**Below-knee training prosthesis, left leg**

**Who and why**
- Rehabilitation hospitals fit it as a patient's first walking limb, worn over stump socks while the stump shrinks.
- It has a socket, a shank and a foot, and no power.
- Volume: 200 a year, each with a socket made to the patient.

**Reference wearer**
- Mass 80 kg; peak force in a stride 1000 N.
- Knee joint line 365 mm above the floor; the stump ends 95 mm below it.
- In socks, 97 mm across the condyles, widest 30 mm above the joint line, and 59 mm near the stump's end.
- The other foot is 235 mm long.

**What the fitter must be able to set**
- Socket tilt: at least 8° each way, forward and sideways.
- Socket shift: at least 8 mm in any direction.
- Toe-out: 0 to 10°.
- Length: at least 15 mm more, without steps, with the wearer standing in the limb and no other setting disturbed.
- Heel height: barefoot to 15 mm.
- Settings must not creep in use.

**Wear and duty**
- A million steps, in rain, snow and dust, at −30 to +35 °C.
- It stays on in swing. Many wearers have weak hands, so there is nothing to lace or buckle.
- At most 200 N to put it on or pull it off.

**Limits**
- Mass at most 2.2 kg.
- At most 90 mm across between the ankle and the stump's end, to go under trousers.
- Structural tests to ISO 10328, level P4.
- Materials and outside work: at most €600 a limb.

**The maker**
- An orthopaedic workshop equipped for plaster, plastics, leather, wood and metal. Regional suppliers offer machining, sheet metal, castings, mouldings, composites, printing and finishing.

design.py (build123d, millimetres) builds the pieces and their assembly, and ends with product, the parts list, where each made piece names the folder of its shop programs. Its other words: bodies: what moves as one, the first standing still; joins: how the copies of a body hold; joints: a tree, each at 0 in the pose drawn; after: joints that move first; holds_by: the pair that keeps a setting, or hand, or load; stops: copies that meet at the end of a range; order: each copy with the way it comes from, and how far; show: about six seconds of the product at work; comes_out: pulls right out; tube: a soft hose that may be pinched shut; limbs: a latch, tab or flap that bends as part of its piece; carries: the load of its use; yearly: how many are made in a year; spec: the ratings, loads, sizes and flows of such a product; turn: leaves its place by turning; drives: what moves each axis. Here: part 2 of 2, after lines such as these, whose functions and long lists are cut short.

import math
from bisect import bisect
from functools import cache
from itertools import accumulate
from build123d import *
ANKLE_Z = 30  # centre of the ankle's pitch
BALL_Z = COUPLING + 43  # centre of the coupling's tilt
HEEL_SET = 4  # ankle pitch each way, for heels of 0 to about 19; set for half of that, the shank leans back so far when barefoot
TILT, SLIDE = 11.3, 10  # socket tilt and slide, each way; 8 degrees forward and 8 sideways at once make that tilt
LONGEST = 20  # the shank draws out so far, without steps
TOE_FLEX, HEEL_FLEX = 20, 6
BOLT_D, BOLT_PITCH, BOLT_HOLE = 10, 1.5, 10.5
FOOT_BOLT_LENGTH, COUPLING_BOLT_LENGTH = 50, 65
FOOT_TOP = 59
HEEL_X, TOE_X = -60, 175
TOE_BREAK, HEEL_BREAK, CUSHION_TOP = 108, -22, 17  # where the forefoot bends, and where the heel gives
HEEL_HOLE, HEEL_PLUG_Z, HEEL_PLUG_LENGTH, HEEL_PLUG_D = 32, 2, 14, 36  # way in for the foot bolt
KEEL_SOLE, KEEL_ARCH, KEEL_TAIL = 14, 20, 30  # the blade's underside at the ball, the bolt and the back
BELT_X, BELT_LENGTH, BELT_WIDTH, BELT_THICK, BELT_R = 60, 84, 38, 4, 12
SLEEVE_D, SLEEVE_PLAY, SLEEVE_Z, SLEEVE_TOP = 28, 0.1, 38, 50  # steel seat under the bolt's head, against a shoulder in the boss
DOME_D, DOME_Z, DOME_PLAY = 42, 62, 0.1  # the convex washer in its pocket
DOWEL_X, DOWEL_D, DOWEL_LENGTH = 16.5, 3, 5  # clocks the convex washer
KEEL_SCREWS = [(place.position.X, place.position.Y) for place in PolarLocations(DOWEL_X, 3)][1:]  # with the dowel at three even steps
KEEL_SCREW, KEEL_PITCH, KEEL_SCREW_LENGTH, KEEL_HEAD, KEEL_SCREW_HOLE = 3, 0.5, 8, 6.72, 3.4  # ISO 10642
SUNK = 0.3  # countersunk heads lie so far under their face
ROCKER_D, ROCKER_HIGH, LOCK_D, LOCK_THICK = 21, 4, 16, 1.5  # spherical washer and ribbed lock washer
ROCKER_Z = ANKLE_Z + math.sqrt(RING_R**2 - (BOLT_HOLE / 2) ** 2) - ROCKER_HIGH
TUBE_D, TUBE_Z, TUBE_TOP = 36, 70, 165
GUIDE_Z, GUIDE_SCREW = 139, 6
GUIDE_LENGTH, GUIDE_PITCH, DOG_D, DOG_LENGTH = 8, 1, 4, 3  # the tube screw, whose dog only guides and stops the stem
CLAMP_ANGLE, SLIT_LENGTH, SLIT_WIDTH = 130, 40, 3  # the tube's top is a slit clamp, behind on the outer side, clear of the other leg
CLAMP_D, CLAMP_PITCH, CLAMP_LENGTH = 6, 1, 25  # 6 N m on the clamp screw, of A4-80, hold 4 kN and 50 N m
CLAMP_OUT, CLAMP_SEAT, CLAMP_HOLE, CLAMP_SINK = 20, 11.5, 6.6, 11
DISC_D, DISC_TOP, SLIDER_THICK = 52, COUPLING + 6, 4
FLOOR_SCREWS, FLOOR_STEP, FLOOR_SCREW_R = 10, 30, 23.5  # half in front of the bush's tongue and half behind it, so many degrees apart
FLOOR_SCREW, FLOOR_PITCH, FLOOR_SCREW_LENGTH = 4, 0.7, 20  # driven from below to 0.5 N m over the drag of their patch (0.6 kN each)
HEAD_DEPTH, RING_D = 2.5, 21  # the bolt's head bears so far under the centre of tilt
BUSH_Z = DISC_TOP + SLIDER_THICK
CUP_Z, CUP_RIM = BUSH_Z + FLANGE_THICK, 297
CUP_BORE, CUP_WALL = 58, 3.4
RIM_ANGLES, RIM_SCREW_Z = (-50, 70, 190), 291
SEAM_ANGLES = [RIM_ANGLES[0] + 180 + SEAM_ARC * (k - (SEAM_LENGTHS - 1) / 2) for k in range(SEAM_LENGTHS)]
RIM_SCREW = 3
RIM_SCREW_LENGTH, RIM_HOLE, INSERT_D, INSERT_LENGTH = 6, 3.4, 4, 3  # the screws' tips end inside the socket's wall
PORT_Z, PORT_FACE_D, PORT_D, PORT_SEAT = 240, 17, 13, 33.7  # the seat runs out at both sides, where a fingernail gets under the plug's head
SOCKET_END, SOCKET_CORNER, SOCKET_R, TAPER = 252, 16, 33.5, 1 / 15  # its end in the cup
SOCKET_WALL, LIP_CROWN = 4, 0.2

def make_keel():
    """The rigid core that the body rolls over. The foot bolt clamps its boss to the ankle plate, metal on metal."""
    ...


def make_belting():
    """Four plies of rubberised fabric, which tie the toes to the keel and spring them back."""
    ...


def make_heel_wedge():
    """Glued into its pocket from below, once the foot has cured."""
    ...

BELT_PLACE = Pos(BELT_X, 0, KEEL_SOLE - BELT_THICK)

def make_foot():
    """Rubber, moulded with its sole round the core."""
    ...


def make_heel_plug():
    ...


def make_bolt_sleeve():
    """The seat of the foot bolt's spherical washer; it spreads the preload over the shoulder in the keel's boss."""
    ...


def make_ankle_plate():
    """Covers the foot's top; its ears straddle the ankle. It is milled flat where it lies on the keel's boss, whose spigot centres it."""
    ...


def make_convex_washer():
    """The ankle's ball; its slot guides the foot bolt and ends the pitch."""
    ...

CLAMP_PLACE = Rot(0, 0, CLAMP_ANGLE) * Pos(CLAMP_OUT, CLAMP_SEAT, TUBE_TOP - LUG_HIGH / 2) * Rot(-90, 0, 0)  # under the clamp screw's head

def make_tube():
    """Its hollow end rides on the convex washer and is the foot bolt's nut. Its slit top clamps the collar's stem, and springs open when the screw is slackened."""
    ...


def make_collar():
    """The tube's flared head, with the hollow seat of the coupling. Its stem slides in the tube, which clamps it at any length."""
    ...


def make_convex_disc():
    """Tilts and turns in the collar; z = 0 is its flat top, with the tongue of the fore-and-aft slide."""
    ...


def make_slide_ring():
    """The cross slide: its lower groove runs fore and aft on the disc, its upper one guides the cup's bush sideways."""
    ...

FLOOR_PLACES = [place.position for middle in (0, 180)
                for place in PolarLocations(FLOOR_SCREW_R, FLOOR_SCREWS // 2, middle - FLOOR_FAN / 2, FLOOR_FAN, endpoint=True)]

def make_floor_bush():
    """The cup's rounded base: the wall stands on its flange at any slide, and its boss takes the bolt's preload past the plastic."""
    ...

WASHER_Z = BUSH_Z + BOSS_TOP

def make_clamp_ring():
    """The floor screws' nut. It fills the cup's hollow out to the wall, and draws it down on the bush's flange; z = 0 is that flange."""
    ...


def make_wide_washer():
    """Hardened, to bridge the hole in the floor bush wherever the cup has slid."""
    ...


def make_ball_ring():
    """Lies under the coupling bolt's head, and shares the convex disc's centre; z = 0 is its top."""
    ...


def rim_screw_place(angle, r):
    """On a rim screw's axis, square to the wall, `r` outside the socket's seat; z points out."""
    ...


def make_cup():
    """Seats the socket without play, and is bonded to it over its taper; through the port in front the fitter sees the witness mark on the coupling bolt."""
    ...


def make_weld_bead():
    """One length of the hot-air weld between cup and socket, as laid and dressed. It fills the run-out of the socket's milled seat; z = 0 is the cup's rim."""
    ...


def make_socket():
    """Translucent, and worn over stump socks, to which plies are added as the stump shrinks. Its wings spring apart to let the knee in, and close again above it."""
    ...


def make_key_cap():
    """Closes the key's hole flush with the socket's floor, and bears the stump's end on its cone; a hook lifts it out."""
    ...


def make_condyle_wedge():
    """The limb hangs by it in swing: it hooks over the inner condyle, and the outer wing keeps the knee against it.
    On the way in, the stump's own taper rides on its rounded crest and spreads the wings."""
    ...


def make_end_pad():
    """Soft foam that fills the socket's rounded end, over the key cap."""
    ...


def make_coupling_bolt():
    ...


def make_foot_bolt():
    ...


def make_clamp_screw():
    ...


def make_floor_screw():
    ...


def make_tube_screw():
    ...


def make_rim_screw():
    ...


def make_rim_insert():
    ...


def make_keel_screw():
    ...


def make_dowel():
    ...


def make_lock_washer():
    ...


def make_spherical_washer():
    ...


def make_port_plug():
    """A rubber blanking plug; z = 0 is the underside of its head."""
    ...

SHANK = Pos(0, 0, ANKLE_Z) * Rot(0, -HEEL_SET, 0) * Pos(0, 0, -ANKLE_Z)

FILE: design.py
if __name__ == "__main__":
    keel_screw, floor_screw, rim_screw, rim_insert, weld_bead = make_keel_screw(), make_floor_screw(), make_rim_screw(), make_rim_insert(), make_weld_bead()
    assembly = Compound(children=[
        Location() * make_foot(),  # Foot-1
        Location() * make_keel(),  # Keel-1
        BELT_PLACE * make_belting(),  # Belting-1
        Location() * make_heel_wedge(),  # Heel wedge-1
        Pos(0, 0, HEEL_PLUG_Z) * make_heel_plug(),  # Heel plug-1
        Pos(0, 0, SLEEVE_Z) * make_bolt_sleeve(),  # Bolt sleeve-1
        Pos(0, 0, FOOT_TOP) * make_ankle_plate(),  # Ankle plate-1
        *[Pos(x, y, DOME_Z - SUNK) * keel_screw for x, y in KEEL_SCREWS],  # Keel screw
        Pos(DOWEL_X, 0, FOOT_TOP) * make_dowel(),  # Dowel-1
        Pos(0, 0, DOME_Z) * make_convex_washer(),  # Convex washer-1
        SHANK * Pos(0, 0, ROCKER_Z - LOCK_THICK) * Rot(180, 0, 0) * make_foot_bolt(),  # Foot bolt-1
        SHANK * Pos(0, 0, ROCKER_Z - LOCK_THICK) * make_lock_washer(),  # Lock washer-1
        SHANK * Pos(0, 0, ROCKER_Z) * make_spherical_washer(),  # Spherical washer-1
        SHANK * Pos(0, 0, TUBE_Z) * make_tube(),  # Tube-1
        SHANK * Pos(0, -TUBE_D / 2, GUIDE_Z) * Rot(90, 0, 0) * make_tube_screw(),  # Tube screw-1
        SHANK * Pos(0, 0, TUBE_TOP) * make_collar(),  # Collar-1
        SHANK * CLAMP_PLACE * make_clamp_screw(),  # Clamp screw-1
        SHANK * Pos(0, 0, DISC_TOP) * make_convex_disc(),  # Convex disc-1
        SHANK * Pos(0, 0, DISC_TOP) * make_slide_ring(),  # Slide ring-1
        SHANK * Pos(0, 0, CUP_Z) * make_cup(),  # Cup-1
        SHANK * Pos(0, 0, BUSH_Z) * make_floor_bush(),  # Floor bush-1
        SHANK * Pos(0, 0, CUP_Z) * make_clamp_ring(),  # Clamp ring-1
        *[SHANK * Pos(place.X, place.Y, BUSH_Z + SUNK) * Rot(180, 0, 0) * floor_screw for place in FLOOR_PLACES],  # Floor screw
        SHANK * Pos(0, 0, WASHER_Z) * make_wide_washer(),  # Wide washer-1
        SHANK * Pos(0, 0, BALL_Z - HEAD_DEPTH) * make_ball_ring(),  # Ball ring-1
        SHANK * Pos(0, 0, BALL_Z - HEAD_DEPTH) * make_coupling_bolt(),  # Coupling bolt-1
        SHANK * Pos(PORT_SEAT, 0, PORT_Z) * Rot(0, 90, 0) * make_port_plug(),  # Port plug-1
        SHANK * Pos(0, 0, SOCKET_END) * make_socket(),  # Socket-1
        *[SHANK * rim_screw_place(a, -0.1) * rim_insert for a in RIM_ANGLES],  # Rim insert
        *[SHANK * rim_screw_place(a, CUP_WALL) * rim_screw for a in RIM_ANGLES],  # Rim screw
        *[SHANK * Pos(0, 0, CUP_RIM) * Rot(0, 0, a) * weld_bead for a in SEAM_ANGLES],  # Weld bead
        SHANK * Pos(0, 0, SOCKET_END) * make_key_cap(),  # Key cap-1
        SHANK * Pos(0, 0, SOCKET_END) * make_condyle_wedge(),  # Condyle wedge-1
        SHANK * Pos(0, 0, SOCKET_END + SOCKET_WALL) * make_end_pad(),  # End pad-1
    ])


def shank(x, y, z):
    """A point of the upright shank, where it stands."""
    return list((SHANK * Pos(x, y, z)).position)


def along(x, y, z):
    """A direction of the upright shank, as it stands."""
    return list(Vector(x, y, z).rotate(Axis.Y, -HEEL_SET))


def made(name, material, finish, **more):
    return {name: {"folder": name.lower().replace(" ", "_"), "material": material, "finish": finish, **more}}


UP, DOWN, INNER = along(0, 0, 1), along(0, 0, -1), [0, -1, 0]
WHITE, SKIN, BLACK, DARK_ZINC = "#d9dde0", "#c2a284", "blackened steel", "#4d566b zinc steel"
MILKY = "translucent #a8adc6 plastic"
RIM_WAYS = [along(*Plane(rim_screw_place(a, 0)).z_dir) for a in RIM_ANGLES]
SEAM_WAYS = [along(*Vector(1, 0, 0).rotate(Axis.Z, a)) for a in SEAM_ANGLES]
FLOOR_COPIES = [f"Floor screw-{k + 1}" for k in range(FLOOR_SCREWS)]
CLAMP_WAY = along(*Plane(CLAMP_PLACE).z_dir)
UNLOCKED, RUN_OUT = 360, 360 * (CLAMP_LENGTH - CLAMP_SEAT - SLIT_WIDTH / 2) / CLAMP_PITCH
STRIDE = 1000  # newtons

product = {
    "name": "Below-knee training prosthesis",
    "yearly": 200,
    "pieces": {
        **made("Foot", "rubber NR", f"{SKIN} rubber"),
        **made("Keel", "aluminium A356", "aluminium"),  # heat-treated to T6 by the foundry, blasted and primed for the rubber
        **made("Belting", "fabric", "dark grey fabric"),  # four-ply rubberised polyester belting
        **made("Heel wedge", "foam", f"{SKIN} foam"),
        **made("Heel plug", "foam", f"{SKIN} foam"),
        **made("Bolt sleeve", "steel C45", "zinc steel"),
        **made("Ankle plate", "aluminium A356", "#4b5368 paint"),  # the foundry supplies it heat-treated to T6
        **made("Convex washer", "steel C45", DARK_ZINC),  # its sphere has the nickel-diamond coating instead
        **made("Tube", "aluminium 6061-T6", f"{WHITE} paint"),
        **made("Collar", "aluminium 6061-T6", f"{WHITE} paint"),
        **made("Convex disc", "steel C45", DARK_ZINC),  # sphere and flat top have the nickel-diamond coating instead; the tongue's flanks stay free of it
        **made("Slide ring", "steel C45", DARK_ZINC),
        **made("Cup", "PP", f"{WHITE} plastic"),  # the socket's copolymer, in white
        **made("Floor bush", "steel C45", f"{WHITE} paint"),  # the flat underside and the boss's end have the nickel-diamond coating instead
        **made("Clamp ring", "steel C45", "zinc steel"),
        **made("Wide washer", "alloy steel 42CrMo4", "zinc steel"),
        **made("Ball ring", "steel C45", "zinc steel"),
        **made("Socket", "PP", MILKY),  # a frost-tough copolymer
        **made("Key cap", "PP", f"{WHITE} plastic"),
        **made("Condyle wedge", "PP", MILKY),
        **made("End pad", "foam", "#e6dcae foam"),
        "Foot bolt": {"bought": f"ISO4762 M{BOLT_D}x{FOOT_BOLT_LENGTH}", "finish": "stainless steel"},
        "Coupling bolt": {"bought": f"ISO4762 M{BOLT_D}x{COUPLING_BOLT_LENGTH}", "finish": "stainless steel"},
        "Clamp screw": {"bought": f"ISO4762 M{CLAMP_D}x{CLAMP_LENGTH}", "finish": "stainless steel"},
        "Floor screw": {"bought": f"ISO10642 M{FLOOR_SCREW}x{FLOOR_SCREW_LENGTH}", "finish": "stainless steel"},  # with a locking patch
        "Tube screw": {"bought": f"set screw M{GUIDE_SCREW} x {GUIDE_LENGTH} with long dog point and locking patch", "finish": BLACK, "material": "alloy steel 42CrMo4", "grams": 1,
                       "threads": [{"male": True, "d": GUIDE_SCREW, "pitch": GUIDE_PITCH, "from": [0, 0, 0], "to": [0, 0, DOG_LENGTH - GUIDE_LENGTH]}]},
        "Weld bead": {"bought": "polypropylene welding rod, 3 mm", "finish": "#8a8ca3 plastic", "material": "PP", "grams": 0.5},
        "Rim screw": {"bought": f"ISO7380 M{RIM_SCREW}x{RIM_SCREW_LENGTH}", "finish": BLACK},  # with a locking patch
        "Rim insert": {"bought": f"INSERT M{RIM_SCREW}x{INSERT_LENGTH}"},
        "Keel screw": {"bought": f"ISO10642 M{KEEL_SCREW}x{KEEL_SCREW_LENGTH}", "finish": "stainless steel"},
        "Dowel": {"bought": f"ISO2338 {DOWEL_D}x{DOWEL_LENGTH}"},
        "Lock washer": {"bought": "ribbed lock washer VS 10, 10.5 x 16 x 1.5", "finish": "zinc steel", "material": "spring steel", "grams": 1.3},
        "Spherical washer": {"bought": "spherical washer DIN 6319 C 10.5", "finish": BLACK, "material": "steel C45", "grams": 4.5},
        "Port plug": {"bought": "rubber blanking plug for a 13 mm hole", "finish": "black rubber", "material": "rubber EPDM", "grams": 0.7},
    },
    "bodies": {
        "foot": ["Foot-1"],
        "tube": ["Tube-1", "Tube screw-1", "Foot bolt-1", "Lock washer-1", "Spherical washer-1"],
        "stem": ["Collar-1", "Coupling bolt-1", "Ball ring-1"],
        "clamp": ["Clamp screw-1"],
        "disc": ["Convex disc-1", "Wide washer-1"],
        "slide ring": ["Slide ring-1"],
        "socket": ["Cup-1", "Floor bush-1", "Clamp ring-1", *FLOOR_COPIES, "Port plug-1", "Socket-1", "Key cap-1", "Condyle wedge-1", "End pad-1",
                   *[f"{kind}-{k}" for kind in ("Rim screw", "Rim insert", "Weld bead") for k in (1, 2, 3)]],
    },
    "joins": [
        ["Belting-1", "Keel-1", "glue"], ["Bolt sleeve-1", "Keel-1", "glue"],  # the sleeve only so that it stays in while the bolt is out
        ["Foot-1", "Keel-1", "overmould"], ["Foot-1", "Belting-1", "overmould"],
        ["Heel wedge-1", "Foot-1", "glue"], ["Heel plug-1", "Foot-1", "press"], ["Dowel-1", "Ankle plate-1", "press"], ["Port plug-1", "Cup-1", "snap"],
        *[[f"Rim insert-{k}", "Socket-1", "press"] for k in (1, 2, 3)],  # knurled and melted in
        ["Socket-1", "Cup-1", "glue"],  # over taper and round seat, with a two-part acrylic for polypropylene that has its primer in it; the rim screws hold the socket down while it cures
        ["Socket-1", "Cup-1", "weld"],  # then by hot air round the rim
        *[[f"Weld bead-{k}", other, "weld"] for k in (1, 2, 3) for other in ("Cup-1", "Socket-1")],
        ["Key cap-1", "Socket-1", "rests"], ["End pad-1", "Socket-1", "press"],
        ["Condyle wedge-1", "Socket-1", "weld"],  # by hot air all round its edge, and dressed smooth
    ],
    "joints": [  # pitch, tilt, turn and slides move only while their M10 bolt is slack; the bolts stay as drawn
        {"name": "ankle pitch", "type": "hinge", "on": "foot", "moves": "tube", "at": [0, 0, ANKLE_Z], "axis": [0, 1, 0], "range": [-HEEL_SET, HEEL_SET],
         "holds_by": ["Tube-1", "Convex washer-1"]},
        {"name": "length", "type": "slide", "on": "tube", "moves": "stem", "at": shank(0, 0, GUIDE_Z), "axis": UP, "range": [0, LONGEST],
         "after": {"length lock": UNLOCKED}, "holds_by": ["Collar-1", "Tube-1"]},
        {"name": "length lock", "type": "screw", "on": "tube", "moves": "clamp", "at": shank(*CLAMP_PLACE.position), "axis": CLAMP_WAY, "pitch": CLAMP_PITCH,
         "range": [0, RUN_OUT], "comes_out": True},
        {"name": "coupling", "type": "ball", "on": "stem", "moves": "disc", "at": shank(0, 0, BALL_Z), "axis": UP,
         "range": {"tilt": [-TILT, TILT], "lean": [-TILT, TILT], "turn": [-180, 180]}, "holds_by": ["Convex disc-1", "Collar-1"]},
        {"name": "slide fore and aft", "type": "slide", "on": "disc", "moves": "slide ring", "at": shank(0, 0, DISC_TOP), "axis": along(1, 0, 0),
         "range": [-SLIDE, SLIDE], "holds_by": ["Slide ring-1", "Convex disc-1"]},
        {"name": "slide sideways", "type": "slide", "on": "slide ring", "moves": "socket", "at": shank(0, 0, BUSH_Z), "axis": [0, 1, 0],
         "range": [-SLIDE, SLIDE], "holds_by": ["Floor bush-1", "Slide ring-1"]},
    ],
    "drives": [],  # nothing is powered: the wearer moves the limb, and the fitter sets its axes by hand
    "stops": [  # the slides' stops are round holes: 10 in any direction in all; on the side to which a tilt has moved the bolt, 6.8 at 5 degrees and 2.6 at 11.3
        *[{"joint": "ankle pitch", "at": end, "between": ["Foot bolt-1", "Convex washer-1"]} for end in (-HEEL_SET, HEEL_SET)],
        {"joint": "length", "at": 0, "between": ["Collar-1", "Tube-1"]},
        {"joint": "length", "at": LONGEST, "between": ["Collar-1", "Tube screw-1"]},
        {"joint": "length lock", "at": 0, "between": ["Clamp screw-1", "Tube-1"]},
        *[{"joint": "slide fore and aft", "at": end, "between": ["Slide ring-1", "Coupling bolt-1"]} for end in (-SLIDE, SLIDE)],
        *[{"joint": "slide sideways", "at": end, "between": ["Floor bush-1", "Coupling bolt-1"]} for end in (-SLIDE, SLIDE)],
    ],
    "limbs": [  # the rubber bends and is squeezed throughout, with the belting in it, and has no hinge line
        {"name": "toe flex", "of": "Foot-1", "box": [[TOE_BREAK, -50, -5], [TOE_X + 5, 50, 45]], "at": [TOE_BREAK, 0, KEEL_SOLE - BELT_THICK / 2],
         "axis": [0, -1, 0], "range": [0, TOE_FLEX]},
        {"name": "heel cushion", "of": "Foot-1", "box": [[HEEL_X - 5, -40, -5], [HEEL_BREAK, 40, CUSHION_TOP]], "at": [HEEL_BREAK, 0, CUSHION_TOP / 2],
         "axis": [0, 1, 0], "range": [0, HEEL_FLEX]},
    ],
    "order": [
        {"put": ["Keel-1"]},
        {"put": ["Belting-1"], "from": [0, 0, -1], "travel": 20},
        {"put": ["Foot-1"], "from": [0, 0, -1], "travel": 60},  # it is moulded round them, not slid on
        {"put": ["Heel wedge-1"], "from": [0, 0, -1], "travel": 35},
        {"put": ["Bolt sleeve-1"], "from": [0, 0, -1], "travel": 55},
        {"group": "plate", "steps": [{"put": ["Ankle plate-1"]}, {"put": ["Dowel-1"], "from": [0, 0, 1], "travel": 15}]},
        {"put": ["@plate"], "from": [0, 0, 1], "travel": 30},
        {"put": ["Keel screw-1", "Keel screw-2"], "from": [0, 0, 1], "travel": 25},
        {"put": ["Convex washer-1"], "from": [0, 0, 1], "travel": 15},
        {"group": "pylon", "steps": [{"put": ["Tube-1"]}, {"put": ["Collar-1"], "from": UP, "travel": 80}, {"put": ["Tube screw-1"], "from": INNER, "travel": 15},
                                     {"put": ["Clamp screw-1"], "from": CLAMP_WAY, "travel": 35}]},
        {"put": ["@pylon"], "from": UP, "travel": 20},
        {"put": ["Spherical washer-1"], "from": [0, 0, -1], "travel": 50},
        {"put": ["Lock washer-1"], "from": [0, 0, -1], "travel": 50},
        {"put": ["Foot bolt-1"], "from": DOWN, "travel": 105},
        {"put": ["Heel plug-1"], "from": [0, 0, -1], "travel": 32},
        {"put": ["Convex disc-1"], "from": UP, "travel": 15},
        {"put": ["Slide ring-1"], "from": UP, "travel": 10},
        {"group": "cup", "steps": [{"put": ["Floor bush-1"]}, {"put": ["Cup-1"], "from": UP, "travel": 25}, {"put": ["Clamp ring-1"], "from": UP, "travel": 110},
                                   {"put": FLOOR_COPIES, "from": DOWN, "travel": 25}]},
        {"put": ["@cup"], "from": UP, "travel": 10},
        {"put": ["Wide washer-1"], "from": UP, "travel": 110},
        {"put": ["Ball ring-1"], "from": UP, "travel": 110},
        {"put": ["Coupling bolt-1"], "from": UP, "travel": 155},
        {"group": "socket", "steps": [{"put": ["Socket-1"]}, {"put": ["Condyle wedge-1"], "path": [[0, 20, 0], along(0, 0, 50)]},
                                      *[{"put": [f"Rim insert-{k + 1}"], "from": way, "travel": 10} for k, way in enumerate(RIM_WAYS)]]},
        {"put": ["@socket"], "from": UP, "travel": 55},
        *[{"put": [f"Rim screw-{k + 1}"], "from": way, "travel": 15} for k, way in enumerate(RIM_WAYS)],
        *[{"put": [f"Weld bead-{k + 1}"], "from": way, "travel": 25} for k, way in enumerate(SEAM_WAYS)],
        {"put": ["Port plug-1"], "from": along(1, 0, 0), "travel": 15},
        {"put": ["Key cap-1"], "from": UP, "travel": 190},
        {"put": ["End pad-1"], "from": UP, "travel": 185},
    ],
    "show": [
        {"move": {"heel cushion": HEEL_FLEX}, "seconds": 0.4},
        {"move": {"heel cushion": 0, "toe flex": TOE_FLEX}, "seconds": 0.6},
        {"move": {"toe flex": 0, "ankle pitch": HEEL_SET}, "seconds": 0.6},
        {"move": {"coupling.tilt": TILT}, "seconds": 0.6},
        {"move": {"coupling.tilt": 0, "coupling.lean": TILT}, "seconds": 0.6},
        {"move": {"coupling.lean": 0, "coupling.turn": 30}, "seconds": 0.6},
        {"move": {"coupling.turn": 0, "slide fore and aft": SLIDE}, "seconds": 0.6},
        {"move": {"slide fore and aft": 0, "slide sideways": -SLIDE}, "seconds": 0.6},
        {"move": {"slide sideways": 0, "length lock": UNLOCKED}, "seconds": 0.5},
        {"move": {"length": LONGEST}, "seconds": 0.6},
        {"move": {"length lock": 0}, "seconds": 0.4},
    ],
    "carries": [{"on": ["Socket-1"], "newtons": 800}],  # a wearer of 80 kg
    "spec": {"grams": 1900, "loads": [  # the peak of that wearer's stride, along the shank and through the toe break
        {"on": "Socket-1", "newtons": STRIDE, "way": DOWN},
        {"joint": "length", "newtons": STRIDE},
        {"joint": "ankle pitch", "newton_metres": STRIDE * TOE_BREAK / 1000},
        {"joint": "coupling", "newton_metres": STRIDE * TOE_BREAK / 1000}]},
}
